**Background**
Kitchen furniture is built round cabinets 600 mm wide. Our dealers need an electric built-in fan oven for these cabinets, with a drop-down window door, top and bottom heat, a grill and a timer that can end the cooking. It is a middle-priced product: cost matters, but the oven has to feel solid in daily use. We plan 60,000 a year.

**Goals**
- At least 60 L of cooking space, with four or more shelf heights.
- Cooking at up to at least 220 °C.
- A wire shelf that carries a 12 kg dish, also when drawn halfway out, and does not slide out by accident.
- A door that opens with no more than 40 N at the handle, stays where it is left from half open onward, and lies within 3 degrees of level when fully open.
- An open door that takes 120 N on its outer edge.
- A door that comes off for cleaning without tools, with the oven still built in.

**Constraints**
- The niche is 560 mm wide, 600 mm high and 570 mm deep, with an opening behind for the cord. The oven stands on the niche's shelf and may be fixed to the cabinet's front edges.
- The front measures 595 x 595 mm, to line up with its neighbours. Its glass may stand up to 30 mm before the cabinet's edges; knobs and handle may stand further out.
- Two people carry it in: 45 kg at most.
- It runs on 230 V and a 16 A circuit.
- It meets IEC 60335-2-6, including the limits for surfaces that people touch and for the cabinet's walls.
- It lives with steam, grease and wet cleaning.
- The maker is a sheet-metal appliance works. It buys in glass and electrical units, and final assembly is by hand.

# The design

**What the brief asks of the structure**

The hardest load is a person leaning on the open door. I design for 150 N at the handle, 428 mm from the pivot. That gives 64 Nm, above the 55 Nm of 120 N on the outer edge. The door weighs about 9 kg, of which 6.6 kg is glass, and adds about 22 Nm when level. The shelf's design load is 150 N.

**Fitting the cavity between hinges and wool**

1. *Body and cavity.* The steel sides stand 550 mm apart outside, and 558 mm over the screw heads. The cavity is 452 x 360 x 420 mm, or 68 L. With 25 mm of glass wool its flanks reach 251.6 mm from the middle, and the hinge latches begin at 252.2 mm. A wider cavity would push wool into the hinges, and thinner wool would heat the cabinet.

2. *Folded and welded cavity.* One deep-drawn box would be 420 mm deep behind a 360 mm opening, which takes several draws. Instead, a U of floor and walls, a roof, a shallow drawn back and a front plate are welded together and enamelled. Floor, walls and roof are 0.6 mm sheet, with ribs to take up growth with heat.

3. *Bottom heat under the floor.* An element inside would be in the way of cleaning. This one lies in a ribbed cover below the floor and slides out backward. The cover's rear ends also rest in the rear plate and carry the cavity's rear.

4. *Power.* The largest function joins the 2,000 W ring and the 1,100 W bottom element. With fan, blower and lamp that makes about 3,200 W, or 14 A.

**A door that balances, stops and comes off**

5. *Springs in the door.* Springs beside the cavity would need room for their 24 mm washers, and only 22.8 mm is left between wool and side. So each hinge sits in a 28 mm wide door rail and leaves with the door.

6. *Balance.* Two links run from a crank pin on each fixed arm up into the rail, where they squeeze a spring of 3.2 mm wire. It gives about 375 N shut and 540 N open, after another 26 mm of travel. The lever grows from 9.5 to 16.2 mm, so the pair gives 7.1 Nm shut (2 x 375 x 9.5 mm) and 17.5 Nm open.

7. *Brake.* Spring and weight do not match at every angle. A damper would slow the door but not hold it. The spring's washer therefore wedges two moulded shoes onto the links. I estimate friction of 2 Nm for the shut door, rising to 5 Nm for the open one, at a coefficient of 0.2.

8. *Stop.* The links' slots end on a pin at 90 degrees. With 150 N on the handle each hinge's links pull 2.65 kN (86 Nm / 2 / 16.2 mm). Beside the slot each link has 4.3 x 1.5 mm, so it sees 206 MPa; S355 takes that. The 6 mm pins bend at about 800 MPa and are hardened 42CrMo4. The 3 x 24 mm arms, also S355, see about 167 MPa at their front studs (48 Nm / 288 mm³).

9. *Pivot place.* The pivot lies 11 mm above the glass's lower edge and 12.5 mm behind its face. The front stands 28 mm before the cabinet's edges, and the open glass clears them by 4.5 mm. Play and 150 N on the handle take an estimated 1.05 mm of that. I allow 0.5 mm each for strips, casing and hinge and 1 mm for the glass's size and bonding, which leaves 0.95 mm for wear and keeps the front within 29.5 mm. At 25 mm only 0.45 mm would be left before any tolerance, and glass that touches there can burst. The trim's front folds down, as the loaded glass would clear an upright lip of 10.5 mm by only 0.6 mm. Its top lies 7.7 mm below the glass's path, against 1.4 mm of play and load and 2.5 mm of tolerances.

10. *Holding the oven back.* With the door open and 150 N on it, the centre of gravity moves some 65 mm ahead of the front feet's screws. Feet alone would let the oven tip. Two steel strips on the sides are screwed to the cabinet's edges; the upper screws hold about 80 N in all.

11. *Three panes.* Taking 20 W/m²K inside, 5 across each gap and 10 outside, two panes would leave the outer glass near 80 °C at 220 °C, and three near 60 °C. The gaps are 14 and 11 mm, and room air rises through them. The inner pane squeezes the 8 mm seal by 1.8 mm.

**Shelves that cannot tip or run out**

12. Each of five levels is a pair of wires with a 13 mm pitch. A bar under the shelf runs between them and keeps it from tipping. A second bar lies just behind the front wire: without it, a shelf put in back to front would lose this guard, and a hot dish could fall. That way round the shelf stops after 70 mm. Kinks in the shelf's sides meet the rack after 200 mm; lifted, they pass. In that position 150 N at mid-shelf puts 67 N on the front wire, 220 mm before its support. The two 6 mm side wires then see about 350 MPa, so the stainless wire must be cold-drawn.

**Keeping the controls cool and the steam apart**

13. A cross-flow blower draws air past the controls and blows it through a flared duct to five slots behind the gap over the door. The cavity's steam has its own flue and slot; in a shared duct the blower's pressure would work against the vent. A thermal switch keeps the blower on after cooking.

14. Push-buttons at an 11 mm pitch would leave only narrow bridges of glass between their holes. Touch springs sense through the whole glass instead. Function and temperature stay on knobs, with a bought selector and thermostat. The timer's relay is to cut the power. It isn't in the model yet, as the power board is drawn bare; a relay for the full 14 A must be chosen and placed before release.

**Making, at 60,000 a year**

- Casing, duct, flue, brackets and trim: stamped and folded, one thickness each. Tapping screws in this thin sheet get drawn collars.
- Cavity back, front plate, baffle and trays: drawn with open walls, then trimmed. The trays' rims are curled; the others are pierced.
- Enamelled parts: every hole is made before firing, and weld-nut threads are masked.
- Door rails: punched and roll formed, so one section throughout.
- Hinge arms, links, latches and receivers: stamped and zinc plated. Pins and studs: cold headed.
- Racks and shelf: bent wire, resistance welded and polished.
- Handle and posts: sawn aluminium sections, anodised.
- Knobs, feet, grips, pane holders, shoes, door cover and board carrier: injection moulded with draft; glass-filled PPS inside the door.
- Bought: glass, elements, motors, switches, lamp, seal and wool.

**Assembly**

1. Weld and enamel the cavity; wrap it in wool.
2. Screw on base, trim, feet, rear plate and deck.
3. Fit elements, lamp, fan and baffle.
4. Fit flue, duct and blower.
5. Close the sides, which already carry hinge receivers, strips and grips.
6. Add the control panel and knobs, wire up, and close back and top.
7. Fit seal, buffers, racks, shelf and trays.
8. Build the door aside, with a fixture to squeeze the springs. Slide it in on its flipped latches, then lay them back.
9. Test earth, insulation, heat and fans.

**Check against the brief**

| Target | Verdict |
|---|---|
| 60 L, four heights | Met: 68 L, about 63 L before the baffle; five heights |
| 220 °C | Thermostat reaches 250 °C; heating to be tested |
| 12 kg on the shelf | To be tested drawn out, above all at the welds |
| Shelf does not slide out | Met: stops at 200 mm |
| 40 N to open | About 21 N ((7.1 + 2 Nm) / 0.428 m); friction to be tested |
| Stays from half open | Estimated from 25 degrees; to be tested, above all near level, where the brake must hold 4.5 Nm (22 - 17.5) and gives about 5 |
| Level within 3 degrees | 90 degrees, plus about 1.8 of pin play (0.5 mm on 16.2 mm); an estimated 2.3 when worn, to be tested. That leaves 0.2 mm at the links for tolerances, which must still be added up; if they need more, the slots must end sooner |
| 120 N on the door | Links, pins and arms hold by calculation at 150 N on the handle; whole door to be tested |
| Door off without tools | Met: two flip latches |
| Niche | Met: 558 mm wide, 594 mm high, 544 mm deep |
| Front | Met: 595 x 595 mm, 28 mm before the edges. The trim reaches down to the feet's soles and narrows the way for air under the oven; the temperature test must show that the oven still gets enough |
| 45 kg | Met: 38 kg; grips sit over the centre of mass |
| 16 A | Met: 14 A |
| IEC 60335-2-6 | To be tested |
| Steam, grease, wet cleaning | Mostly enamel, stainless steel and glass face them; water entry at the knobs and rust in the painted flue, at cut edges and at weld nuts are to be tested |
| Timer can end the cooking | Not yet: its relay must be chosen and placed |
| Middle price | Not costed |

**Weak spots, accepted**

- Coating in the rails' pin holes will wear and let the door sink slightly.
- The door has no damper.

- The galvanised rear plate may reach about 130 °C where the heater cover rests; the temperature test must confirm it.

design.py (build123d, millimetres) builds the pieces and their assembly, and ends with product, the parts list, where each made piece names the folder of its shop programs. Its other words: bodies: what moves as one, the first standing still; joins: how the copies of a body hold; joints: a tree, each at 0 in the pose drawn; after: joints that move first; holds_by: the pair that keeps a setting, or hand, or load; lifts_off: kept on by its weight, or free to be pulled out; stops: copies that meet at the end of a range; loops: pins that close a linkage; springs: their two ends; cables: drawn only; order: each copy with the way it comes from, and how far; show: about six seconds of the product at work; stands: false if it is held, hung or bolted down; mounted: what a wall, door or bench holds; along: threaded on before the wire is fixed; carries: the load of its use; yearly: how many are made in a year; spec: the ratings, loads, sizes and flows of such a product. Part 1 of 3:

FILE: design.py
"""Built-in 60 cm multifunction oven with a three-pane glass door."""

from math import atan2, cos, degrees, hypot, radians, sin, tan

from build123d import *


RIGHT, LEFT, BACK, FRONT, UP, DOWN = (1, 0, 0), (-1, 0, 0), (0, 1, 0), (0, -1, 0), (0, 0, 1), (0, 0, -1)
HANDS = (1, -1)
ON = (Align.CENTER, Align.CENTER, Align.MIN)
UNDER = (Align.CENTER, Align.CENTER, Align.MAX)
CUT = Mode.SUBTRACT

# Stock
THIN, SHEET, GLASS, TAPE, WOOL, WALL, PCB = 0.6, 0.8, 4, 1, 25, 2, 1.6
DRAW_R, DRAFT, FLANGE, EMBOSS = 3, 1, 16, 2.4
CLEAR, PILOT, COLLAR_H = 4.8, 3.2, 1.3  # holes for 4.2 tapping screws
NUT_W, NUT_H = 7, 3.5  # DIN 928 M4 weld nuts
RIVET_D, RIVET_HOLE = 4, 4.1

# Front
WIDTH, HEIGHT = 595, 595
FASCIA_H, FASCIA_Z = 94, 548
KNOB_X, KNOB_D, KNOB_H, CAP_D, CAP_T = 170, 40, 22, 33, 0.5
KNOB_HOLE, KNOB_SEAT, SPINDLE_D, SPINDLE_FLAT, SWITCH_PITCH = 38, 5, 6, 4.6, 28  # standard 6 mm D-shaft and M4 fixing
HUB_L, HUB_D = 12, 10.2
HUB_Z = KNOB_H - WALL - CAP_T - HUB_L
DISPLAY_W, DISPLAY_H, DISPLAY_UP = 70, 21, 12.5
KEYS, KEY_PITCH, KEY_DOWN, KEY_D = 7, 11, 18.5, 8
DOOR_H, DOOR_Z = 468, 258
WINDOW_W, WINDOW_H, WINDOW_Z = 431, 299, 253.5
HANDLE_L, HANDLE_H, HANDLE_Z, HANDLE_R = 467, 17, 463, 1.5
HANDLE_T, POST_X, POST_L, POST_D, POST_WALL, CUSHION = 15, 200, 30, 12, 3, 1.6
HANDLE_TAP, HANDLE_DRILL, HANDLE_BOSS, HANDLE_HOLE = 10, 11.5, 13, 5.5
TRIM_R, FOOT_X, FOOT_W, FOOT_H = 1, 261, 32, 10
PEG_D, PEG_OUT = 3, 10

# Casing, for a niche of 560 x 600
MOUNT_Y, FACE_Y, REAR_Y, BACK_Y, DECK_END = 28, 44, 490, 567, 508  # the cabinet's front edges lie at MOUNT_Y
BODY_X, DECK_Z, TOP_Z = 274.4, 478, 594
COLLAR, LAP = 6, 17
TOP_RIB, TOP_RIB_ROWS, TOP_RIB_X, TOP_RIB_Y = (150, 12, 5), 7, 170, 72  # the top cover's beads: flat top, rows, pitches
MOUNT_W, MOUNT_L, MOUNT_H, MOUNT_Z, CABINET_X = 20, 43, 416, 293, 288
BODY_Y, SIDE_Z, SIDE_X = (FACE_Y + BACK_Y) / 2, (FOOT_H + TOP_Z - THIN) / 2, BODY_X + THIN
PLATE_Y, PANEL_Y, PANEL_H = FACE_Y - SHEET, GLASS + TAPE + SHEET, 2 * (TOP_Z - THIN - FASCIA_Z - 0.1)
GRIP_W, GRIP_H, GRIP_DEEP, BARB_W, BARB_Z = 96, 30, 18, 12, THIN + 0.2
GRIP_Y, GRIP_Z = 226, 425  # over the centre of mass
DUCT_Y, DUCT_H, MOUTH_X, THROAT_X = 380, FASCIA_Z - PANEL_H / 2 - DECK_Z - 0.1, 240, 102
OUTLETS, OUTLET_W, OUTLET_H, OUTLET_Z = (46, 123, 200), 72, 11, 493
FLUE_L, PLATE_TOP = 106, DECK_Z + DUCT_H - THIN - 0.2

# Cavity
CAVITY_W, CAVITY_H, CAVITY_Z, CAVITY_R = 452, 360, 262, 20
CAVITY_Y, ROOF_LEG, SEAL_OUT, SEAL_D = 464, 10, 8, 8
WELL, RIB = (190, 190, 30), (180, 12, 5)  # flat tops of the embosses
FLOOR_RIB_OUT, ROOF_RIB_PITCH, WALL_RIBS, COVER_RIB_X, COVER_RIB_Y = 150, 56, (176, 270, 364), 115, 100
SHELL_Y, SHELL_END = FACE_Y + DRAW_R, CAVITY_Y + 10
FLOOR_Z, ROOF_Z = CAVITY_Z - CAVITY_H / 2, CAVITY_Z + CAVITY_H / 2
FAN_Z, BAFFLE_W, BAFFLE_H, BAFFLE_R = 249, 360, 268, 18
BAFFLE_DEEP, BAFFLE_SLOPE, BAFFLE_RIM, STEP_H = 28, 75, 13, 4
OVALS = [((148, 95), (138, 87)), ((96, 81), (85, 73))]  # half axes at the foot and the top of each step
SLOT_ROWS = {105: [(42, 105), (120, 160)], 90: [(81, 115), (128, 160)], 74: [(112, 119), (128, 160)]}
GRILLE = [(24, 52, 22), (16, 30, 15), (8, 14, 9)]  # slots, radius, length
SLOT_W, SWIRL, NICK_PITCH, NICK_Z, GRILLE_EYE = 4, 22, 11, 125, 11

# Heat and air
TUBE_D, TUBE_R, TAB_Y = 6.6, 13, 505
TOP_HEAT_Z, TOP_HEAT_X, RING_R, RING_Y, HANGER_Y = 422, 185, 95, 449, 200
TOP_LEGS, BOTTOM_LEG, RING_LEG = (36, 14), 20, 14
COVER_W, COVER_H, COVER_L, COVER_OUT, HATCH_W = 380, 17, 424, 5, 364
COVER_Z = FLOOR_Z - THIN - COVER_H
BOTTOM_HEAT_Z = COVER_Z + THIN + EMBOSS + TUBE_D / 2 + 0.1
IMPELLER_Y, IMPELLER_R, BLADES, SHAFT_FLAT, MOTOR_R = 458, 75, 8, 5, 52
LAMP_X, LAMP_Y, LAMP_D, VENT_X, VENT_Y, VENT_D, VENT_L = -148, 380, 35, OUTLETS[1], 130, 20, 44
SENSOR_X, SENSOR_Z, STAY_X, STAY_D = 213, 388, 150, 8
STAY_L = REAR_Y - CAVITY_Y - THIN - NUT_H
DRUM_Y, DRUM_UP = 418, 30

# Racks and shelves
LEVELS = [146 + 47 * k for k in range(5)]
RACK_D, PAIR_GAP, GUIDE_X, RACK_FOOT, RACK_H = 4, 13, 200, 115, 260
RACK_Y, RACK_L, UPRIGHT_D, SIDE_WIRE_D, GUIDE_R, RACK_WASHER_T = 245, 300, 5, 3, 4, 1.6
RACK_X = (CAVITY_W - UPRIGHT_D) / 2
SHELF_W, SHELF_L, FRAME_D, FRAME_R, DIP = 440, 350, 6, 15, 17.5
ROD_D, RODS, ROD_PITCH, STOP_RODS, BAR_Y = 3.4, 16, 19.7, (0, 1, 7, 8, 14, 15), 140
FRONT_BAR_Y = -168.5  # this bar guards a shelf that is put in back to front
CROSSING = (ROD_D + FRAME_D) / 2
ROD_DOWN = PAIR_GAP + CROSSING  # the rods run under the bar, which lies on the lower runner
SHELF_Z = LEVELS[3] + PAIR_GAP + (RACK_D + FRAME_D) / 2
DISH, DISH_DEEP, DISH_SLOPE, DISH_BLEND = (370, 322, 52), 10.4, 26, 30
BEAD_R, BEAD_SLOPE, BEAD_RISE, BEAD_W, CURL, CURL_END = 1.2, 60, 2.7, 5.7, 90, 0.2  # the trays' curled rim
DRAW_OUT, KINK_SLOPE, KINK_H, DIMPLE, DIMPLE_X, DIMPLE_SLOPE = 200, 40, 12, (11, 14, 4.5), 208, 55  # lift-over stops

# Door and hinges
ARM_T, ARM_H, ARM_Z, EYE, LINK_T, LINK_W = 3, 24, 51, 6.5, 1.5, 10.5
RECEIVER_T, RECEIVER_L, RECEIVER_H, RECEIVER_Z = 3, 140, 52, 52.5
STUD_D, STUD_L, STUD_HEAD_D, STUD_Y, FORK_Y = 8, 24, 12, 54, 140
CATCH_Z = ARM_Z + (ARM_H + STUD_D) / 2 + 0.3
RAIL_X, RAIL_W, RAIL_BACK, RAIL_T, RAIL_L, RAIL_Z, NOTCH_L = 257, 28, 37, 1.5, 460, 256, 52
COVER_Y, COVER_GAP, COVER_SCREW_Y = 24, 0.45, 13
PANE_W, PANE_H, PANE_Y, PANE_PITCH, PANE_SLOT = 478, 400, 27.5, 15, GLASS + 0.4
PAD_D, PAD_L, PAD_HOLE, PAD_SQUEEZE = 4, 12, 3.8, 0.5
BUFFER_X, BUFFER_Z, BUFFER_HOLE = 252, 452, 5
PIVOT_Y, PIVOT_Z, CRANK, CRANK_ANGLE, OPEN = 12.5, 35, 19, 30, 90  # the open door's glass clears the trim and the cabinet's edges
CRANK_Y, CRANK_Z = PIVOT_Y + CRANK * sin(radians(CRANK_ANGLE)), PIVOT_Z + CRANK * cos(radians(CRANK_ANGLE))
GUIDE_Z, LINK_OUT = 281, (ARM_T + LINK_T) / 2 + 0.1
LINK_FACE = LINK_OUT + LINK_T / 2
LATCH_T, LATCH_W, LATCH_R, LATCH_L, LATCH_HOOK, LATCH_BACK, FLIP = 1.5, 9.5, 5.5, 45, 2, 9.5, 137.1
LATCH_REACH, LATCH_ANGLE = hypot(STUD_Y - CRANK_Y, CATCH_Z - CRANK_Z), degrees(atan2(CATCH_Z - CRANK_Z, STUD_Y - CRANK_Y))
PIN_D, PIN_HOLE, PIN_HEAD_D, PIN_HEAD, GROOVE_D, GROOVE_W, PIN_END = 6, 6.2, 9, 2, 5, 0.75, 2
LONG_GRIP, SHORT_GRIP = RAIL_W + 0.5, LATCH_W + 0.5
SPACER_D, SPACER_WALL, SPACER_L = 10, 1.5, 10.5
SPRING_WIRE, SPRING_D, SPRING_COILS, SPRING_L, SPRING_FREE = 3.2, 19.5, 38, 178, 236
SHOE_R, SHOE_BAND, SHOE_END, SHOE_CONE, WASHER_BORE, WASHER_T = 8, 5, 9, 40, 13, 2.5
WASHER_Z = GUIDE_Z + SHOE_BAND + (SHOE_R - WASHER_BORE / 2) / tan(radians(SHOE_CONE))
SPRING_Z = WASHER_Z + WASHER_T
LINK_OPEN = hypot(CRANK_Y - PIVOT_Y - CRANK * sin(radians(CRANK_ANGLE + OPEN)), GUIDE_Z - PIVOT_Z - CRANK * cos(radians(CRANK_ANGLE + OPEN)))
HOLDER_SCREW, HOLDER_T = 9, 3.3

# Timer
BOARD_W, BOARD_H, BOARD_Y, BOARD_GAP, BOARD_HOLE = 110, 66, 16, 20, 4
BOSSES = [(x, y) for x in (-49, 49) for y in (-27, 27)]
KEY_PLACES = [((k - KEYS // 2) * KEY_PITCH, -KEY_DOWN) for k in range(KEYS)]
POWER_Y = BOARD_Y + PCB + BOARD_GAP
MAINS_PADS = [(-20 + k * 9.52, -24) for k in (-1, 0, 1)]  # neutral, live, switched live
LINK_X = 47


def seat(at, normal, x_dir=None):
    """A place in the oven: a piece's z lies along the normal, and its y upright where it can."""
    return Plane(at, x_dir or (RIGHT if normal[2] else Vector(UP).cross(Vector(normal))), normal).location


def pair(normal, *points):
    """Places on the right and their twins on the left."""
    return [seat((s * x, y, z), (s * normal[0], *normal[1:])) for s in HANDS for x, y, z in points]


# Where the pieces sit
FRONT_PLATE = seat((0, PLATE_Y, CAVITY_Z), BACK)
SHELL = seat((0, (SHELL_Y + SHELL_END) / 2, FLOOR_Z - THIN), UP)
ROOF = seat((0, (SHELL_Y + SHELL_END) / 2, ROOF_Z + THIN), DOWN)
HEATER_COVER = seat((0, REAR_Y + COVER_OUT - COVER_L / 2, COVER_Z), UP)
CAVITY_BACK = seat((0, CAVITY_Y, CAVITY_Z), BACK)
WRAP = seat((0, FACE_Y + 12, CAVITY_Z - COVER_H / 2), BACK)
BLANKET = seat((0, REAR_Y - WOOL, CAVITY_Z), BACK)
BAFFLE = seat((0, CAVITY_Y - THIN - BAFFLE_DEEP, FAN_Z), BACK)
BASE = seat((0, BODY_Y, FOOT_H), UP)
DECK = seat((0, (FACE_Y + DECK_END) / 2, DECK_Z), DOWN)
REAR_PLATE = seat((0, REAR_Y, (FOOT_H + DECK_Z) / 2), BACK)
BACK_COVER = seat((0, BACK_Y, SIDE_Z), BACK)
TOP_COVER = seat((0, BODY_Y + THIN - LAP / 2, TOP_Z), DOWN)
SIDES = [seat((s * SIDE_X, BODY_Y, SIDE_Z), (-s, 0, 0)) for s in HANDS]
GRIPS = [seat((s * SIDE_X, GRIP_Y, GRIP_Z), (-s, 0, 0)) for s in HANDS]
MOUNTS = [seat((s * SIDE_X, MOUNT_Y, MOUNT_Z), (s, 0, 0), BACK) for s in HANDS]
TRIM = seat((0, (PLATE_Y + TRIM_R + THIN) / 2, FOOT_H), UP)
DUCT = seat((0, DUCT_Y, DECK_Z + DUCT_H), DOWN)
FLUE = seat((VENT_X, FACE_Y + FLUE_L / 2, PLATE_TOP), DOWN)
BUFFERS = pair(BACK, (BUFFER_X, PLATE_Y, BUFFER_Z))
FEET = pair(UP, (FOOT_X, FACE_Y + 21, 0), (FOOT_X, BACK_Y - 21, 0))
RECEIVERS = [seat((s * (BODY_X - RECEIVER_T / 2), FACE_Y + RECEIVER_L / 2, RECEIVER_Z), RIGHT) for s in HANDS]
PANEL = seat((0, GLASS + TAPE, FASCIA_Z), BACK)
BRACKETS = [seat((s * BODY_X, PANEL_Y, FASCIA_Z), BACK, (s, 0, 0)) for s in HANDS]
SELECTOR, THERMOSTAT = (seat((x, PANEL_Y, FASCIA_Z), BACK) for x in (-KNOB_X, KNOB_X))
KNOBS = [seat((x, -1, FASCIA_Z), FRONT) for x in (-KNOB_X, KNOB_X)]
DISPLAY_BOARD = seat((0, BOARD_Y + PCB, FASCIA_Z), FRONT)
POWER_BOARD = seat((0, POWER_Y, FASCIA_Z), BACK)
TOP_ELEMENT = seat((0, CAVITY_Y, TOP_HEAT_Z), UP)
BOTTOM_ELEMENT = seat((0, REAR_Y, BOTTOM_HEAT_Z), UP)
RING_ELEMENT = seat((0, CAVITY_Y, FAN_Z), BACK)
SENSOR = seat((SENSOR_X, REAR_Y + SHEET, SENSOR_Z), BACK)
MOTOR = seat((0, REAR_Y + SHEET, FAN_Z), BACK)
IMPELLER = seat((0, IMPELLER_Y, FAN_Z), FRONT)
BLOWER = seat((0, DRUM_Y, DECK_Z), UP)
LAMP = seat((LAMP_X, LAMP_Y, ROOF_Z), UP)
VENT = seat((VENT_X, VENT_Y, ROOF_Z + THIN), UP)
STAYS = pair(BACK, (STAY_X, REAR_Y - STAY_L, FAN_Z))
CUT_OUT = seat((-120, REAR_Y + SHEET, 390), BACK)
BLOWER_SWITCH = seat((200, 300, DECK_Z), UP)
TERMINALS = seat((170, REAR_Y + SHEET, 160), BACK)
EARTH = seat((248, REAR_Y, 36), FRONT)
GROMMET = seat((170, BACK_Y, 130), BACK)
RACKS = [Pos(0, RACK_Y) * Rot(0, 0, turn) for turn in (0, 180)]
UPRIGHTS = [rack * Pos(RACK_X, s * RACK_L / 2, RACK_FOOT) for rack in RACKS for s in HANDS]
RACK_HOOKS = [at * seat((UPRIGHT_D / 2, 0, 1.4), RIGHT) for at in UPRIGHTS]
GUIDES = [rack * Pos(GUIDE_X, 0, z) * Rot(0, 0, 90) for rack in RACKS for z in LEVELS]
SIDE_WIRES = [rack * seat((RACK_X + (SIDE_WIRE_D - UPRIGHT_D) / 2, (UPRIGHT_D - RACK_L) / 2, z + RACK_D), BACK) for rack in RACKS for z in LEVELS]
SHELF = Pos(0, RACK_Y, SHELF_Z)
RODS_AT = [SHELF * Pos((k - (RODS - 1) / 2) * ROD_PITCH, (FRAME_D - SHELF_L) / 2, -ROD_DOWN) for k in range(RODS)]
DOOR_FRAME = seat((0, GLASS, DOOR_Z), BACK)
RAILS = [seat((s * RAIL_X, RAIL_BACK, RAIL_Z), FRONT) for s in HANDS]
DOOR_COVER = seat((0, COVER_Y, RAIL_Z + RAIL_L / 2 - 12), UP)
HOLDERS = [seat((s * (RAIL_X - RAIL_W / 2), PANE_Y, CAVITY_Z + v * (PANE_H / 2 + PAD_D - PAD_SQUEEZE)), (-s, 0, 0), (0, 0, -v)) for v in (-1, 1) for s in HANDS]
PADS = [at * Pos(PAD_D / 2, s * PANE_PITCH / 2) for at in HOLDERS for s in HANDS]
ARMS = [seat((s * RAIL_X, PIVOT_Y, PIVOT_Z), RIGHT) for s in HANDS]
LINKS = pair(RIGHT, *[(RAIL_X + s * LINK_OUT, CRANK_Y, CRANK_Z) for s in HANDS])
LATCHES = [seat((s * RAIL_X - LATCH_W / 2, CRANK_Y, CRANK_Z), RIGHT) * Rot(0, 0, LATCH_ANGLE) for s in HANDS]
SHOES, BRAKE_WASHERS = ([seat((s * RAIL_X + v * out, CRANK_Y, GUIDE_Z), (v, 0, 0)) for s in HANDS for v in HANDS] for out in (LINK_FACE, 0))
SPACERS = [arm * seat((0, 0, s * (ARM_T / 2 + 0.3)), (0, 0, s)) for arm in ARMS for s in HANDS]
HINGE_PINS = pair(RIGHT, (RAIL_X + RAIL_W / 2, PIVOT_Y, PIVOT_Z), (RAIL_X + RAIL_W / 2, CRANK_Y, GUIDE_Z))
SHORT_PINS = pair(LEFT, (RAIL_X - LATCH_W / 2, CRANK_Y, CRANK_Z))
STUDS = pair(RIGHT, (BODY_X, STUD_Y, CATCH_Z), (BODY_X, STUD_Y, ARM_Z - (ARM_H + STUD_D) / 2), (BODY_X, FORK_Y, ARM_Z))
RIVETS = pair(RIGHT, *[(SIDE_X, y, RECEIVER_Z + s * 16) for y in (72, 174) for s in HANDS])
MOUNT_RIVETS = pair(RIGHT, *[(SIDE_X + SHEET, FACE_Y + 14, MOUNT_Z + k * 160) for k in (-1, 0, 1)])
SEAL_CORNER = (CAVITY_R + SEAL_OUT) * cos(radians(45)) - CAVITY_R
SEAL_HOOKS = [(s * (CAVITY_W / 2 + SEAL_CORNER), v * (CAVITY_H / 2 + SEAL_CORNER)) for s in HANDS for v in HANDS]

# Where the screws' heads bear, by what they fasten
RIM = FLANGE - 7
TO_BASE = pair(FRONT, (170, PLATE_Y - THIN, FOOT_H + 18))
TO_DECK = pair(FRONT, (200, PLATE_Y, DECK_Z - RIM))
UNDER_REAR = pair(DOWN, (180, REAR_Y + RIM, FOOT_H))
OVER_REAR = pair(UP, (230, REAR_Y + RIM, DECK_Z))
FOOT_SCREWS = [foot * seat((0, 0, FOOT_H - WALL), DOWN) for foot in FEET]
SIDE_LOW = pair(RIGHT, *[(SIDE_X, BODY_Y + s * 228, FOOT_H + RIM) for s in HANDS])
SIDE_HIGH = pair(RIGHT, *[(SIDE_X, BODY_Y + s * 165, DECK_Z - RIM) for s in HANDS])
SIDE_FRONT = pair(FRONT, *[(SIDE_X - RIM, PLATE_Y, SIDE_Z + s * 135) for s in HANDS])
SIDE_BACK = pair(BACK, *[(SIDE_X - RIM, BACK_Y + THIN, SIDE_Z + s * 135) for s in HANDS])
BACK_LOW = pair(BACK, (120, BACK_Y + THIN, FOOT_H + RIM))
TOP_SIDE = pair(RIGHT, *[(SIDE_X + THIN, BODY_Y + s * 205, TOP_Z - RIM) for s in HANDS])
TOP_BACK = pair(BACK, (120, BACK_Y + 2 * THIN, TOP_Z - RIM))
TO_BRACKET = pair(RIGHT, *[(SIDE_X, 58, FASCIA_Z + s * 15) for s in HANDS])
DUCT_SCREWS = pair(UP, *[(THROAT_X + 10 + (MOUTH_X - THROAT_X) * (DUCT_Y - y) / (DUCT_Y - FACE_Y), y, DECK_Z + THIN) for y in (80, 340)])
FLUE_SCREWS = [seat((VENT_X + s * (OUTLET_W / 2 + 10), FACE_Y + FLUE_L / 2, DECK_Z + THIN), UP) for s in HANDS]
BLOWER_SCREWS = pair(UP, (80, DRUM_Y + 44, DECK_Z + 1))
BAFFLE_SCREWS = pair(FRONT, *[(199, CAVITY_Y - THIN, FAN_Z + s * 86) for s in HANDS])
TOP_HEAT_SCREWS = pair(FRONT, (52, CAVITY_Y - 1, TOP_HEAT_Z + 9))
HANGER_SCREW = [seat((0, HANGER_Y + 12, ROOF_Z - 1), DOWN)]
RING_SCREWS = pair(FRONT, (32, CAVITY_Y - 1, FAN_Z + RING_R + 8))
SENSOR_SCREW = [SENSOR * Pos(14, 0, 1)]
BOTTOM_HEAT_SCREWS = pair(BACK, (150, REAR_Y + SHEET + 1, BOTTOM_HEAT_Z + 21))
MOTOR_SCREWS = [MOTOR * Rot(0, 0, 90 + 120 * k) * Pos(MOTOR_R, 0, 1.5) for k in range(3)]
CUT_OUT_SCREWS, SWITCH_SCREWS = ([at * Pos(s * 14, 0, 1) for s in HANDS] for at in (CUT_OUT, BLOWER_SWITCH))
TERMINAL_SCREWS = [TERMINALS * Pos(s * 32, 0, 2) for s in HANDS]
RACK_WASHERS = [at * seat((-UPRIGHT_D / 2, UPRIGHT_D, RACK_H - UPRIGHT_D), LEFT) for at in UPRIGHTS]
HOLDER_SCREWS = [at * Pos(-HOLDER_SCREW, 0, HOLDER_T) for at in HOLDERS]
COVER_SCREWS = pair(RIGHT, (RAIL_X + RAIL_W / 2 + WALL + COVER_GAP, COVER_SCREW_Y, RAIL_Z + RAIL_L / 2 - 7))

SCREWS = (TO_BASE + TO_DECK + UNDER_REAR + OVER_REAR + FOOT_SCREWS + SIDE_LOW + SIDE_HIGH + SIDE_FRONT + SIDE_BACK
          + BACK_LOW + TOP_SIDE + TOP_BACK + TO_BRACKET + DUCT_SCREWS + FLUE_SCREWS + BLOWER_SCREWS + SENSOR_SCREW + MOTOR_SCREWS
          + BOTTOM_HEAT_SCREWS + CUT_OUT_SCREWS + SWITCH_SCREWS + TERMINAL_SCREWS + HOLDER_SCREWS + COVER_SCREWS)
CAVITY_SCREWS = BAFFLE_SCREWS + TOP_HEAT_SCREWS + RING_SCREWS + HANGER_SCREW

RACK_SCREWS = [at * Pos(0, 0, RACK_WASHER_T) for at in RACK_WASHERS]
STAY_SCREWS = [at * Pos(0, 0, STAY_L + SHEET) for at in STAYS]
BACK_NUTS = [seat((at.position.X, CAVITY_Y + THIN, at.position.Z), BACK) for at in BAFFLE_SCREWS + TOP_HEAT_SCREWS + RING_SCREWS + STAYS]
ROOF_NUT = [HANGER_SCREW[0] * seat((0, 0, -1 - THIN), DOWN)]
WALL_NUTS = [at * seat((UPRIGHT_D / 2 + THIN, UPRIGHT_D, RACK_H - UPRIGHT_D), RIGHT) for at in UPRIGHTS]
CONTROL_SCREWS = [at * seat((s * SWITCH_PITCH / 2, 0, -SHEET), DOWN) for at in (SELECTOR, THERMOSTAT) for s in HANDS]
CUSHIONS = pair(FRONT, (POST_X, 0, HANDLE_Z)) + pair(BACK, (POST_X, GLASS, HANDLE_Z))
HANDLE_SCREWS = pair(BACK, (POST_X, GLASS + CUSHION + THIN, HANDLE_Z))
TOP_LEGS_AT = pair(BACK, *[(x, CAVITY_Y, TOP_HEAT_Z) for x in TOP_LEGS])
RING_LEGS_AT = pair(BACK, (RING_LEG, CAVITY_Y, FAN_Z + RING_R))
EARTH_LEGS_AT = [seat((0, CAVITY_Y, z), BACK) for z in (TOP_HEAT_Z, FAN_Z + RING_R)]


# Features that several pieces share
def holes(at, places, d, reach=4):
    """Holes in the piece that sits at `at`, under the given places of the oven."""
    with Locations([at.inverse() * place for place in places]):
        Cylinder(d / 2, 2 * reach, mode=CUT)


def collars(part, at, places):
    """Drawn holes for the tapping screws that reach the piece."""
    for axis in [(at.inverse() * place).z_axis for place in places]:
        if faces := [point for point, _ in part.part.find_intersection_points(axis) if (point - axis.position).length < 9]:
            near, far = sorted(faces, key=lambda point: (point - axis.position).length)
            t = (far - near).length
            with Locations(Plane(near, z_dir=far - near)):
                Cylinder((PILOT + t) / 2, t + COLLAR_H, align=ON)
                Cylinder(PILOT / 2, t + COLLAR_H, align=ON, mode=CUT)


def section(t, r, legs):
    """The section of a formed edge: each leg is a bend of inside radius r and the straight after it."""
    with BuildSketch() as sketch:
        with BuildLine():
            end, way = (0, 0), (1, 0)
            for angle, length in legs:
                bend = JernArc(end, way, r + t if angle > 0 else r, angle)
                way = bend % 1
                end = Line(bend @ 1, bend @ 1 + way * length) @ 1
            offset(amount=t, side=Side.LEFT)
        make_face()
    return sketch.sketch


def flange(a, b, t, *legs, r=None):
    """Folds the sheet on the right of its edge from a to b."""
    edge = Vector(b) - Vector(a)
    extrude(Plane(a, edge.cross(Vector(UP)), -edge) * section(t, r or t, legs), edge.length, dir=edge)


def pan(w, h, t, south=0, east=0, north=0, west=0, spans=(None,) * 4):
    """A sheet of w x h outside, with flanges of the given heights and lengths."""
    x0, x1, y0, y1 = (s * (size / 2 - 2 * t * bool(high)) for s, size, high in ((-1, w, west), (1, w, east), (-1, h, south), (1, h, north)))
    with Locations(((x0 + x1) / 2, (y0 + y1) / 2)):
        Box(x1 - x0, y1 - y0, t, align=ON)
    corners = [Vector(x0, y0), Vector(x1, y0), Vector(x1, y1), Vector(x0, y1)]
    for a, b, high, span in zip(corners, corners[1:] + corners[:1], (south, east, north, west), spans):
        relief = (b - a).normalized() * (((b - a).length - span) / 2 if span else 2)
        if high:
            flange(a + relief, b - relief, t, (90, high - 2 * t))


def rounded(w, h, r):
    with BuildSketch() as sketch:
        RectangleRounded(w, h, r)
    return sketch.face()


def rim(outline, t, r, *legs, inward=False):
    """Draws an edge all round a rounded rectangle."""
    way = LEFT if inward else RIGHT
    start = Plane((outline.bounding_box().max.X, 0), way, BACK if inward else FRONT)
    sweep(start * section(t, r, legs), outline.outer_wire())


def slope(rise, angle, r, t):
    """The straight between two opposite bends that gives a rise."""
    return (rise - (2 * r + t) * (1 - cos(radians(angle)))) / sin(radians(angle))


def emboss(top, places, h=EMBOSS):
    """Pushes thin sheet out along each place's z, with walls at 45 degrees."""
    hill = extrude(Pos(0, 0, h) * top, -h, taper=-45, mode=Mode.PRIVATE)
    with Locations(places):
        add(hill.moved(Pos(0, 0, THIN)))
        add(hill, mode=CUT)


def rod(d, r, points):
    """A round wire or tube through the points, bent to the radius r."""
    with BuildLine() as path:
        FilletPolyline(*points, radius=r)
    with BuildSketch(Plane(points[0], z_dir=Vector(points[1]) - Vector(points[0]))) as end:
        Circle(d / 2)
    sweep(end.sketch, path.wire())


def both_sides(points):
    return points + [(-x, *rest) for x, *rest in reversed(points)]


def clear_cabinet(at):
    """Cuts a front piece back to the body's width where it lies in the niche."""
    with Locations([at.inverse() * Pos(s * (BODY_X + WIDTH / 2 - 0.4), MOUNT_Y - 0.5, HEIGHT / 2) for s in HANDS]):
        Box(WIDTH, FACE_Y, HEIGHT, align=(Align.CENTER, Align.MIN, Align.CENTER), mode=CUT)


def vents(x_pitch, y_pitch, nx, ny, *centres):
    with BuildSketch() as slots, Locations(*centres), GridLocations(x_pitch, y_pitch, nx, ny):
        SlotOverall(40, 5, rotation=90)
    extrude(slots.sketch, 1, mode=CUT)


def drafted(outline, depth, r=0.6):
    """A moulded boss or pocket: drafted, and rounded at its end."""
    with BuildPart() as part:
        extrude(outline, depth, taper=DRAFT)
        fillet(part.edges().group_by(Axis.Z)[-1], r)
    return part.part


def d_shape(d, flat):
    with BuildSketch() as sketch:
        Circle(d / 2)
        with Locations((0, flat - d)):
            Rectangle(d, d, mode=Mode.INTERSECT)
    return sketch.sketch


def tabs(*places):
    """Standard 6.3 x 0.8 push-on tabs; they are insulated from their unit's metal but drawn as one with it"""
    with Locations(*places):
        Box(6.3, 0.8, 8, align=ON)


def make_tube(d, bore, length):
    with BuildPart() as part:
        Cylinder(d / 2, length, align=ON)
        Hole(bore / 2)
    return part.part


def make_rod(d, r, points):
    with BuildPart() as part:
        rod(d, r, points)
    return part.part


# Cavity
def make_front_plate():
    """Lies behind the door; its collar is welded into the cavity"""
    opening = rounded(CAVITY_W + 2 * DRAW_R, CAVITY_H + 2 * DRAW_R, CAVITY_R + DRAW_R)
    low = FOOT_H + THIN
    with BuildPart() as part:
        with BuildSketch() as plate:
            with Locations((0, (PLATE_TOP + low) / 2 - CAVITY_Z)):
                RectangleRounded(2 * BODY_X, PLATE_TOP - low, 3)
            with Locations([(s * x, OUTLET_Z - CAVITY_Z) for s in HANDS for x in OUTLETS]):  # the mouths of duct and flue
                SlotOverall(OUTLET_W, OUTLET_H, mode=CUT)
            add(opening, mode=CUT)
        extrude(amount=SHEET)
        rim(opening, SHEET, DRAW_R, (90, COLLAR), inward=True)
        holes(FRONT_PLATE, TO_BASE + TO_DECK + SIDE_FRONT, CLEAR)
        holes(FRONT_PLATE, BUFFERS, BUFFER_HOLE)
        with BuildSketch():
            with Locations(SEAL_HOOKS):
                Circle(1.5)
            with Locations([(s * RAIL_X, ARM_Z - CAVITY_Z) for s in HANDS]):  # guides the hinge arm, and lets its latch swing
                RectangleRounded(ARM_T + 1.2, ARM_H + 2, 0.8)
                with Locations((0, 25)):
                    RectangleRounded(LATCH_W + 2, 43, 2)
        extrude(amount=SHEET, mode=CUT)
    return part.part


def cavity_walls(leg):
    x, y = CAVITY_W / 2 - CAVITY_R, (SHELL_END - SHELL_Y) / 2
    Box(2 * x, 2 * y, THIN, align=ON)
    for s in HANDS:
        flange((s * x, -s * y), (s * x, s * y), THIN, (90, leg), r=CAVITY_R)


def make_shell():
    """The floor's well holds the cleaning water; well and ribs take up the sheet's growth with heat"""
    with BuildPart() as part:
        cavity_walls(CAVITY_H - 2 * CAVITY_R - ROOF_LEG)
        emboss(rounded(*WELL), [seat((0, 0, THIN), DOWN)])
        emboss(rounded(*RIB), [Rot(0, 0, 90 * k) * Pos(0, FLOOR_RIB_OUT) for k in range(4)])
        emboss(rounded(*RIB), [SHELL.inverse() * at for at in pair(LEFT, *[(CAVITY_W / 2 + THIN, RACK_Y, z) for z in WALL_RIBS])])
        holes(SHELL, WALL_NUTS, CLEAR)
        holes(SHELL, RACK_HOOKS, 8)
    return part.part


def make_roof():
    """Takes the lamp, the vent pipe and the top element's hanger"""
    with BuildPart() as part:
        cavity_walls(ROOF_LEG)
        emboss(rounded(*RIB), [seat(((k - 1.5) * ROOF_RIB_PITCH, 0, 0), UP, BACK) for k in range(4)])
        holes(ROOF, [LAMP], LAMP_D + 0.4)
        holes(ROOF, [VENT], VENT_D - 2)
        holes(ROOF, ROOF_NUT, CLEAR)
    return part.part


def make_cavity_back():
    """A shallow pan behind the baffle, pierced for elements, fan and phial"""
    edge = DRAW_R + THIN
    face = rounded(CAVITY_W - 2 * edge, CAVITY_H - 2 * edge, CAVITY_R - edge)
    with BuildPart() as part:
        extrude(face, THIN)
        rim(face, THIN, DRAW_R, (90, SHELL_END - CAVITY_Y - edge))
        holes(CAVITY_BACK, BACK_NUTS, CLEAR)
        holes(CAVITY_BACK, TOP_LEGS_AT + RING_LEGS_AT + EARTH_LEGS_AT, TUBE_D + 1.4)
        holes(CAVITY_BACK, [SENSOR], 5.5, 30)
        holes(CAVITY_BACK, [IMPELLER], 12, 8)
    return part.part


def make_heater_cover():
    """The bottom element slides in on its ribs; its two rear ends stand in the rear plate and carry the cavity"""
    x, y = COVER_W / 2, COVER_L / 2
    with BuildPart() as part:
        with BuildSketch():
            Rectangle(2 * x, 2 * y)
            with Locations((0, y)):
                RectangleRounded(HATCH_W + 2, 2 * COVER_OUT + 2, 2, mode=CUT)
        extrude(amount=THIN)
        for s in HANDS:
            flange((s * x, -s * y), (s * x, s * y), THIN, (90, COVER_H - 4 * THIN), (-90, 12))
        emboss(rounded(*RIB), [seat((s * COVER_RIB_X, v * COVER_RIB_Y, 0), UP, BACK) for s in HANDS for v in HANDS])
        Hole(CLEAR / 2)  # drains the enamel
    return part.part


def make_baffle():
    face = rounded(BAFFLE_W, BAFFLE_H, BAFFLE_R)
    with BuildPart() as steps:
        extrude(face, THIN)
        for k, (foot, top) in enumerate(OVALS):
            for z, axes in ((k, foot), (k + 1, top)):
                with BuildSketch(Plane.XY.offset(-z * STEP_H)):
                    Ellipse(*axes)
            loft()
        fillet([e for e in steps.edges() if e.is_closed], 4)
    with BuildPart() as part:
        add(steps.part)
        add(steps.part.moved(Pos(0, 0, THIN)), mode=CUT)
        rim(face, THIN, DRAW_R, (BAFFLE_SLOPE, slope(BAFFLE_DEEP, BAFFLE_SLOPE, DRAW_R, THIN)), (-BAFFLE_SLOPE, BAFFLE_RIM))
        with BuildSketch():
            Circle(GRILLE_EYE / 2)
            for count, radius, length in GRILLE:
                with PolarLocations(radius, count):
                    SlotOverall(length, SLOT_W, rotation=-SWIRL)
            for y, slots in SLOT_ROWS.items():
                for a, b in slots:
                    with GridLocations(a + b, 2 * y, 2, 2):
                        SlotCenterToCenter(b - a, SLOT_W)
            top_row = [(k * NICK_PITCH, NICK_Z) for k in (*(n - 14.5 for n in range(6)), 12.5, 13.5, 14.5)]
            with Locations(top_row + [((k - 14.5) * NICK_PITCH, -NICK_Z) for k in range(30)]):
                SlotOverall(9, SLOT_W, rotation=90)
        extrude(amount=3 * STEP_H, both=True, mode=CUT)
        holes(BAFFLE, BAFFLE_SCREWS, CLEAR)
    return part.part


def make_impeller():
    """"""
    with BuildPart() as blade:
        Box(IMPELLER_R, 12, SHEET, align=Align.MIN)
        flange((IMPELLER_R - 33, 0), (IMPELLER_R, 0), SHEET, (90, 14))
    with BuildPart() as part:
        Cylinder(32, SHEET, align=ON)
        with PolarLocations(0, BLADES):
            add(blade.part)
        extrude(d_shape(6.1, SHAFT_FLAT + 0.1), SHEET, mode=CUT)
    return part.part


# Casing
def make_base():
    with BuildPart() as part:
        pan(2 * BODY_X, BACK_Y - FACE_Y, SHEET, 26, FLANGE, FLANGE, FLANGE, spans=(460, None, None, None))
        collars(part, BASE, TO_BASE + SIDE_LOW + BACK_LOW + FOOT_SCREWS)
        holes(BASE, UNDER_REAR, CLEAR)
        holes(BASE, [foot * Pos(0, PEG_OUT, FOOT_H) for foot in FEET], PEG_D + 0.3)
        vents(20, 0, 14, 1, (0, 225))
    return part.part


def make_deck():
    with BuildPart() as part:
        pan(2 * BODY_X, DECK_END - FACE_Y, SHEET, 0, FLANGE, FLANGE, FLANGE)
        collars(part, DECK, TO_DECK + SIDE_HIGH + DUCT_SCREWS + FLUE_SCREWS + BLOWER_SCREWS + SWITCH_SCREWS)
        holes(DECK, OVER_REAR, CLEAR)
        holes(DECK, [VENT], VENT_D + 1, VENT_L)
        holes(DECK, [LAMP], LAMP_D + 5, VENT_L)
    return part.part


def rear_windows(at):
    """Room for the fan's shaft, the phial and the elements' ends."""
    holes(at, [MOTOR], 16, 30)
    holes(at, [SENSOR], 5.5, 30)
    with BuildSketch() as windows:
        for z, x in ((TOP_HEAT_Z, TOP_LEGS[0]), (FAN_Z + RING_R, RING_LEG)):
            with Locations((0, z - at.position.Z)):
                SlotCenterToCenter(2 * x, 20)
    extrude(windows.sketch, WOOL, mode=CUT)


def make_rear_plate():
    with BuildPart() as part:
        pan(2 * BODY_X, DECK_Z - FOOT_H - 2 * SHEET, SHEET, *[FLANGE] * 4, spans=(None, 400, None, 400))
        rear_windows(REAR_PLATE)
        with BuildSketch(), Locations((0, COVER_Z - REAR_PLATE.position.Z)):  # the heater cover rests in this hatch, and the bottom element comes out by it
            RectangleRounded(COVER_W + 34, COVER_H + 1, 2, align=(Align.CENTER, Align.MIN))
        extrude(amount=SHEET, mode=CUT)
        collars(part, REAR_PLATE, UNDER_REAR + OVER_REAR + SENSOR_SCREW + MOTOR_SCREWS + BOTTOM_HEAT_SCREWS + CUT_OUT_SCREWS + TERMINAL_SCREWS)
        holes(REAR_PLATE, STAY_SCREWS + [EARTH], CLEAR)
    return part.part


def make_side(hand):
    at = SIDES[HANDS.index(hand)]
    with BuildPart() as part:
        pan(BACK_Y - FACE_Y, TOP_Z - 3 * THIN - FOOT_H, THIN, 0, FLANGE, 0, FLANGE, spans=(310,) * 4)
        collars(part, at, SIDE_FRONT + SIDE_BACK + TOP_SIDE)
        holes(at, SIDE_LOW + SIDE_HIGH + TO_BRACKET, CLEAR)
        holes(at, RIVETS + MOUNT_RIVETS, RIVET_HOLE)
        holes(at, STUDS, STUD_HEAD_D + 1)
        vents(12, 0, 10, 1, (hand * 175, FASCIA_Z - SIDE_Z))  # cooling air comes in beside the controls
        with BuildSketch(), Locations((hand * (BODY_Y - GRIP_Y), GRIP_Z - SIDE_Z)):
            RectangleRounded(GRIP_W + 0.3, GRIP_H + 0.3, 6)
        extrude(amount=THIN, mode=CUT)
    return part.part


def make_mount():
    """Reaches forward beside the door; its flange is screwed to the cabinet's edge."""
    y = MOUNT_H / 2
    with BuildPart() as part:
        with Locations((SHEET, 0)):
            Box(MOUNT_L - SHEET, MOUNT_H, SHEET, align=(Align.MIN, Align.CENTER, Align.MIN))
        flange((SHEET, y), (SHEET, -y), SHEET, (90, MOUNT_W - 2 * SHEET))
        holes(MOUNTS[0], MOUNT_RIVETS, RIVET_HOLE + 0.1)  # room for the coat
        holes(MOUNTS[0], [seat((CABINET_X, MOUNT_Y, MOUNT_Z + s * 150), BACK) for s in HANDS], CLEAR)
    return part.part


def make_back_cover():
    with BuildPart() as part:
        extrude(rounded(2 * SIDE_X, TOP_Z - THIN - FOOT_H - 2, 3), THIN)
        holes(BACK_COVER, SIDE_BACK + BACK_LOW, CLEAR)
        collars(part, BACK_COVER, TOP_BACK)
        holes(BACK_COVER, [GROMMET], 12)
        vents(16, 50, 12, 2, (0, FAN_Z - SIDE_Z))
    return part.part

def make_top_cover():
    """Its front edge laps over the control panel and rests on it; staggered rows of sunk beads stiffen it"""
    with BuildPart() as part:
        pan(2 * (SIDE_X + THIN), BACK_Y - FACE_Y + 2 * THIN + LAP, THIN, FLANGE, FLANGE, 0, FLANGE)
        for across, rows in ((3, (TOP_RIB_ROWS + 1) // 2), (2, TOP_RIB_ROWS // 2)):
            emboss(rounded(*TOP_RIB), GridLocations(TOP_RIB_X, 2 * TOP_RIB_Y, across, rows).locations)
        holes(TOP_COVER, TOP_SIDE + TOP_BACK, CLEAR)
    return part.part

def make_duct():
    """Its walls end on the front plate; its roof runs on over the plate and under the control panel."""
    length = DUCT_Y - FACE_Y
    corners = [(-THROAT_X, 0), (THROAT_X, 0), (MOUTH_X, length), (-MOUTH_X, length)]
    with BuildPart() as part:
        with BuildSketch():
            Polygon(corners, align=None)
            with Locations((0, length)):
                Rectangle(2 * MOUTH_X - 4, LAP, align=(Align.CENTER, Align.MIN))
        extrude(amount=THIN)
        for a, b in ((corners[1], corners[2]), (corners[3], corners[0])):
            flange(a, b, THIN, (90, DUCT_H - 4 * THIN), (-90, 14))
        holes(DUCT, DUCT_SCREWS, CLEAR)
    return part.part


def make_flue():
    """Leads the vent pipe's steam to a mouth of its own, apart from the blower's pressure."""
    x, y, high = OUTLET_W / 2 + THIN, FLUE_L / 2, PLATE_TOP - DECK_Z
    with BuildPart() as part:
        pan(2 * x, FLUE_L, THIN, south=high, spans=(2 * x - 2, None, None, None))
        for s in HANDS:
            a, b = ((s * x, 4 * THIN - y), (s * x, y))[::s]
            flange(a, b, THIN, (90, high - 4 * THIN), (-90, 14))
        holes(FLUE, FLUE_SCREWS, CLEAR)
    return part.part


def make_trim():
    """Its front hangs down before the cabinet's shelf, as far as the feet's soles"""
    x, y = WIDTH / 2, (PLATE_Y - TRIM_R - THIN) / 2
    with BuildPart() as part:
        pan(2 * x, 2 * y, THIN, 0, 0, 25, 0, spans=(None, None, 460, None))
        flange((-x, -y), (x, -y), THIN, (-90, FOOT_H - TRIM_R), r=TRIM_R)
        clear_cabinet(TRIM)
        holes(TRIM, TO_BASE, CLEAR)
    return part.part


def make_foot():
    with BuildPart() as part:
        extrude(rounded(FOOT_W, FOOT_W, 4), FOOT_H, taper=DRAFT)
        add(drafted(rounded(FOOT_W - 2 * WALL, FOOT_W - 2 * WALL, 2), FOOT_H - WALL), mode=CUT)
        Hole(CLEAR / 2)
        with Locations((0, PEG_OUT, FOOT_H)):  # stands in the base against turning
            Cylinder(PEG_D / 2, WALL, align=ON)
    return part.part


def make_grip():
    """A pocket to lift the oven by; its barbs snap behind the side"""
    with BuildPart() as part:
        extrude(rounded(GRIP_W + 12, GRIP_H + 12, 10), -WALL)
        add(drafted(rounded(GRIP_W, GRIP_H, 6), GRIP_DEEP, 2 * WALL))
        add(Pos(0, 0, -WALL) * drafted(rounded(GRIP_W - 2 * WALL, GRIP_H - 2 * WALL, 4), GRIP_DEEP, WALL), mode=CUT)
        y = GRIP_H / 2
        with BuildSketch(Plane.YZ):
            Polygon((y - 1, BARB_Z), (y + 0.8, BARB_Z), (y + 0.8, 1.4), (y - 1, 8), align=None)
            mirror(about=Plane.YZ)
        extrude(amount=BARB_W / 2, both=True)
        with GridLocations(0, GRIP_H + WALL, 1, 2):  # windows through which the barbs are moulded
            Box(BARB_W + 1, WALL, WALL, align=UNDER, mode=CUT)
    return part.part


# Racks and shelves: wire size, bend radius, path
UPRIGHT = UPRIGHT_D, UPRIGHT_D, [(12, 0, 0), (0, 0, 0), (0, 0, RACK_H), (0, 2 * UPRIGHT_D, RACK_H), (0, 2 * UPRIGHT_D, RACK_H - 15)]
GUIDE_L, GUIDE_OUT = (RACK_L + RACK_D + UPRIGHT_D) / 2, RACK_X - GUIDE_X
GUIDE_END = [(GUIDE_L, 0, 0), (GUIDE_L, -GUIDE_OUT, 0), (GUIDE_L, -GUIDE_OUT, PAIR_GAP), (GUIDE_L, 0, PAIR_GAP)]
GUIDE = RACK_D, GUIDE_R, [(GUIDE_L, -GUIDE_OUT, PAIR_GAP / 2 + 0.05), *GUIDE_END[2:], *[(-x, y, z) for x, y, z in GUIDE_END[::-1]],
                          *GUIDE_END[:2], (GUIDE_L, -GUIDE_OUT, PAIR_GAP / 2 - 0.05)]  # both ends are welded on an upright
# A kink in each side of the shelf, and a dimple in each side of a tray, meet the front of the rack; lifted, they pass over it
STOP_Y, FRAME_X, KINK_RUN = DRAW_OUT - GUIDE_L, (SHELF_W - FRAME_D) / 2, KINK_H / tan(radians(KINK_SLOPE))
KINK_Y = STOP_Y + FRAME_R * tan(radians(KINK_SLOPE / 2)) + KINK_RUN
SHELF_FRAME = FRAME_D, FRAME_R, both_sides([
    (0.05, SHELF_L / 2, 0), (FRAME_X, SHELF_L / 2, 0), (FRAME_X, KINK_Y + KINK_RUN, 0), (FRAME_X, KINK_Y, -KINK_H), (FRAME_X, KINK_Y - KINK_RUN, 0),
    (FRAME_X, -SHELF_L / 2, 0), (182, -SHELF_L / 2, 0), (156, -SHELF_L / 2, -DIP)])
ROD_L, STOP_UP = SHELF_L / 2 + BAR_Y + 6, ROD_DOWN + CROSSING
STOP_ROD = ROD_D, 5, [(0, y, z) for y, z in ((0, 0), (ROD_L, 0), (SHELF_L - 14, STOP_UP), (SHELF_L + 2, STOP_UP))]


def make_bar(d, length):
    with BuildPart() as part:
        Cylinder(d / 2, length, align=ON)
    return part.part


def make_hollow(w, l, r, deep, angle, blend):
    wall = slope(deep, angle, blend, THIN)
    run = (2 * blend + THIN) * sin(radians(angle)) + wall * cos(radians(angle)) + 0.3
    with BuildPart() as part:
        rim(rounded(w, l, r), THIN, blend, (-angle, wall), (angle, 0.3), inward=True)
        extrude(Pos(0, 0, -deep) * rounded(w - 2 * run, l - 2 * run, r - run), THIN)
    return part.part


def make_tray(edge=((-90 - BEAD_SLOPE - CURL, CURL_END),)):
    """It slides on its flat flange; the cut edge is curled in under a raised bead."""
    top = rounded(SHELF_W - 2 * BEAD_W, SHELF_L - 2 * BEAD_W, 19)
    dimples = [Pos(s * DIMPLE_X, STOP_Y + DIMPLE[1] / 2 + 0.4) for s in HANDS]
    with BuildPart() as part:
        extrude(top - rounded(*DISH) - [at * rounded(*DIMPLE) for at in dimples], THIN)
        rim(top, THIN, BEAD_R, (BEAD_SLOPE, BEAD_RISE), *edge)
        add(make_hollow(*DISH, DISH_DEEP, DISH_SLOPE, DISH_BLEND))
        with Locations(dimples):
            add(make_hollow(*DIMPLE, EMBOSS, DIMPLE_SLOPE, BEAD_R))
    return part.part


# Door
def make_pane(w, h, *bores):
    with BuildPart() as part:
        extrude(rounded(w, h, 1), GLASS)
        for x, y, d in bores:
            with Locations((x, y)):
                Hole(d / 2)
    return part.part


def make_door_frame():
    """Bonded round the window, it ties the rails together and takes the handle's screws on two cushioned bosses"""
    with BuildPart() as part:
        with BuildSketch():
            RectangleRounded(WIDTH - 1, DOOR_H - 1, 1)
            with Locations((0, WINDOW_Z - DOOR_Z)):
                RectangleRounded(WINDOW_W, WINDOW_H, 1, mode=CUT)
        extrude(amount=THIN)
        emboss(Face(Wire.make_circle(HANDLE_BOSS / 2)), [DOOR_FRAME.inverse() * at for at in CUSHIONS[2:]], CUSHION)
        holes(DOOR_FRAME, HANDLE_SCREWS, HANDLE_HOLE)
    return part.part


def make_rail():
    """A hat section that houses the hinge"""
    x, y = RAIL_W / 2 - 2 * RAIL_T, RAIL_L / 2
    with BuildPart() as part:
        with BuildSketch():
            Rectangle(2 * x, 2 * y)
            with Locations((0, -y)):  # arm and latch swing through here; the flipped latch props against the notch's end
                RectangleRounded(16, 2 * NOTCH_L, 2, mode=CUT)
        extrude(amount=RAIL_T)
        for s in HANDS:
            flange((s * x, -s * y), (s * x, s * y), RAIL_T, (90, RAIL_BACK - GLASS - THIN - 4 * RAIL_T), (-90, 7))
        holes(RAILS[0], HINGE_PINS, PIN_HOLE, RAIL_W + 1)
        for at in RAILS:
            holes(at, HOLDER_SCREWS + COVER_SCREWS, PILOT, 5)
    return part.part


def make_holder():
    """Takes a corner of the middle and the inner pane, each on a silicone pad"""
    wide = PANE_PITCH + PANE_SLOT + 2 * WALL
    with BuildPart() as part:
        with Locations((1, 0)):
            Box(34, wide, HOLDER_T, align=ON)
        with BuildSketch(Plane.XY.offset(HOLDER_T)):
            with Locations((7.9, 0)):
                Rectangle(20.2, wide)
            with Locations((15, 0)):
                with GridLocations(0, PANE_PITCH, 1, 2):
                    Rectangle(30, PANE_SLOT, mode=CUT)
                Rectangle(30, PANE_PITCH - PANE_SLOT - 2 * WALL, mode=CUT)
        extrude(amount=10, taper=0.6)
        with Locations((-HOLDER_SCREW, 0)):
            Hole(CLEAR / 2)
        with Locations((PAD_D / 2, 0)), GridLocations(0, PANE_PITCH, 1, 2):
            Hole(PAD_HOLE / 2)
    return part.part


def make_door_cover():
    """Closes the top of the door and lets its cooling air out"""
    w, d, h = 2 * (RAIL_X + WALL + COVER_GAP) + RAIL_W, 35, 15
    with BuildPart() as part:
        add(drafted(rounded(w, d, 3), h, 1))
        add(drafted(rounded(w - 2 * WALL, d - 2 * WALL, 1), h - WALL, 0.5), mode=CUT)
        with BuildSketch(), GridLocations(2 * RAIL_X, 0, 2, 1), Locations((0, -d / 2)):
            Rectangle(RAIL_W + 2, 8)
        extrude(amount=h - WALL, taper=DRAFT, mode=CUT)
        with BuildSketch(Plane.XY.offset(h - WALL)), GridLocations(40, 12, 12, 2):
            SlotOverall(32, 5)
        extrude(amount=WALL, mode=CUT)
        with BuildSketch(Plane.YZ), Locations((COVER_SCREW_Y - COVER_Y, 0)):  # notches for the screws
            Trapezoid(CLEAR + 0.4, 7.5, 88, align=(Align.CENTER, Align.MIN))
        extrude(amount=w, both=True, mode=CUT)
    return part.part


def make_handle():
    with BuildPart() as part:
        extrude(Plane.YZ * rounded(HANDLE_H, HANDLE_T, HANDLE_R), HANDLE_L / 2, both=True)
        with Locations([(s * POST_X, 0, HANDLE_T / 2) for s in HANDS]):  # tapped M5
            Hole(2.5, HANDLE_TAP)
            Hole(2.1, HANDLE_DRILL)
    return part.part


# Hinge
def make_arm():
    """It slides in between the receiver's front studs, and its flared fork takes the rear one."""
    crank, low, high = (CRANK_Y - PIVOT_Y, CRANK_Z - PIVOT_Z), *(ARM_Z - PIVOT_Z - s * ARM_H / 2 for s in HANDS)
    neck, tail = 26, FORK_Y - PIVOT_Y + 10
    with BuildPart() as part:
        with BuildSketch():
            SlotCenterPoint((crank[0] / 2, crank[1] / 2), crank, 2 * EYE)
            Polygon((0, -EYE), (8, -EYE), (neck, low), (tail - 8, low), (tail, low + 2), (tail, high - 2), (tail - 8, high), (neck, high),
                    (crank[0] - EYE / 2, crank[1] + EYE * cos(radians(30))), (0, 0), align=None)
            with Locations((tail, ARM_Z - PIVOT_Z)):
                SlotCenterToCenter(20, STUD_D + 0.2, mode=CUT)
                Trapezoid(STUD_D + 3.2, 8, 76, rotation=90, align=(Align.CENTER, Align.MIN), mode=CUT)
        extrude(amount=ARM_T / 2, both=True)
        with Locations((0, 0), crank):
            Hole(PIN_HOLE / 2)
    return part.part


def make_latch():
    """A stirrup on the crank pin. Lying back, it hooks the arm to the receiver's upper stud; flipped forward
    onto the links of the open door, it frees the arm and props the rail against the spring."""
    with BuildPart() as part:
        with Locations((LATCH_L, 0)):
            Box(LATCH_L + LATCH_R, 2 * LATCH_BACK, LATCH_T, align=(Align.MAX, Align.CENTER, Align.MIN))
        flange((LATCH_L, -LATCH_BACK), (LATCH_L, LATCH_BACK), LATCH_T, (90, LATCH_W - 4 * LATCH_T), (90, LATCH_L + LATCH_R))
        with BuildSketch():
            Circle(LATCH_R)
            Polygon((0, -LATCH_R), (30, -LATCH_HOOK), (2 * LATCH_L, -LATCH_HOOK), (2 * LATCH_L, LATCH_BACK), (30, LATCH_BACK), (0, LATCH_R), align=None)
            SlotCenterPoint((LATCH_REACH, -5), (LATCH_REACH, -0.3), STUD_D + 0.6, mode=CUT)
            Circle(PIN_HOLE / 2, mode=CUT)
        extrude(amount=LATCH_W, mode=Mode.INTERSECT)
    return part.part


def make_shoe():
    """The spring's washer bears on the cones of two shoes and wedges them onto the links: this brake holds the door part open."""
    r = SHOE_R - (SHOE_END - SHOE_BAND) * tan(radians(SHOE_CONE))
    with BuildPart() as part:
        with BuildSketch(Plane.XY.offset(-LINK_FACE)):
            Polygon((0, -SHOE_END), (r, -SHOE_END), (SHOE_R, -SHOE_BAND), (SHOE_R, SHOE_BAND), (r, SHOE_END), (0, SHOE_END), align=None)
        revolve(axis=Axis((0, 0, -LINK_FACE), BACK))
        split(bisect_by=Plane.XY)
        Hole(PIN_HOLE / 2)
    return part.part


def make_link():
    """One lies on each side of the arm; the far ends of their slots stop the door."""
    head = SPRING_Z + SPRING_L - CRANK_Z
    near, far = GUIDE_Z - CRANK_Z - 3, LINK_OPEN - (PIN_HOLE - PIN_D) / 2
    with BuildPart() as part:
        with BuildSketch():
            SlotCenterPoint((0, head / 2), (0, -2.5), LINK_W)
            with Locations((0, head + 4)):
                RectangleRounded(SPRING_D - 0.5, 8, 1)
            SlotCenterPoint((0, (near + far) / 2), (0, far), PIN_HOLE, mode=CUT)
            Circle(PIN_HOLE / 2, mode=CUT)
        extrude(amount=LINK_T / 2, both=True)
    return part.part
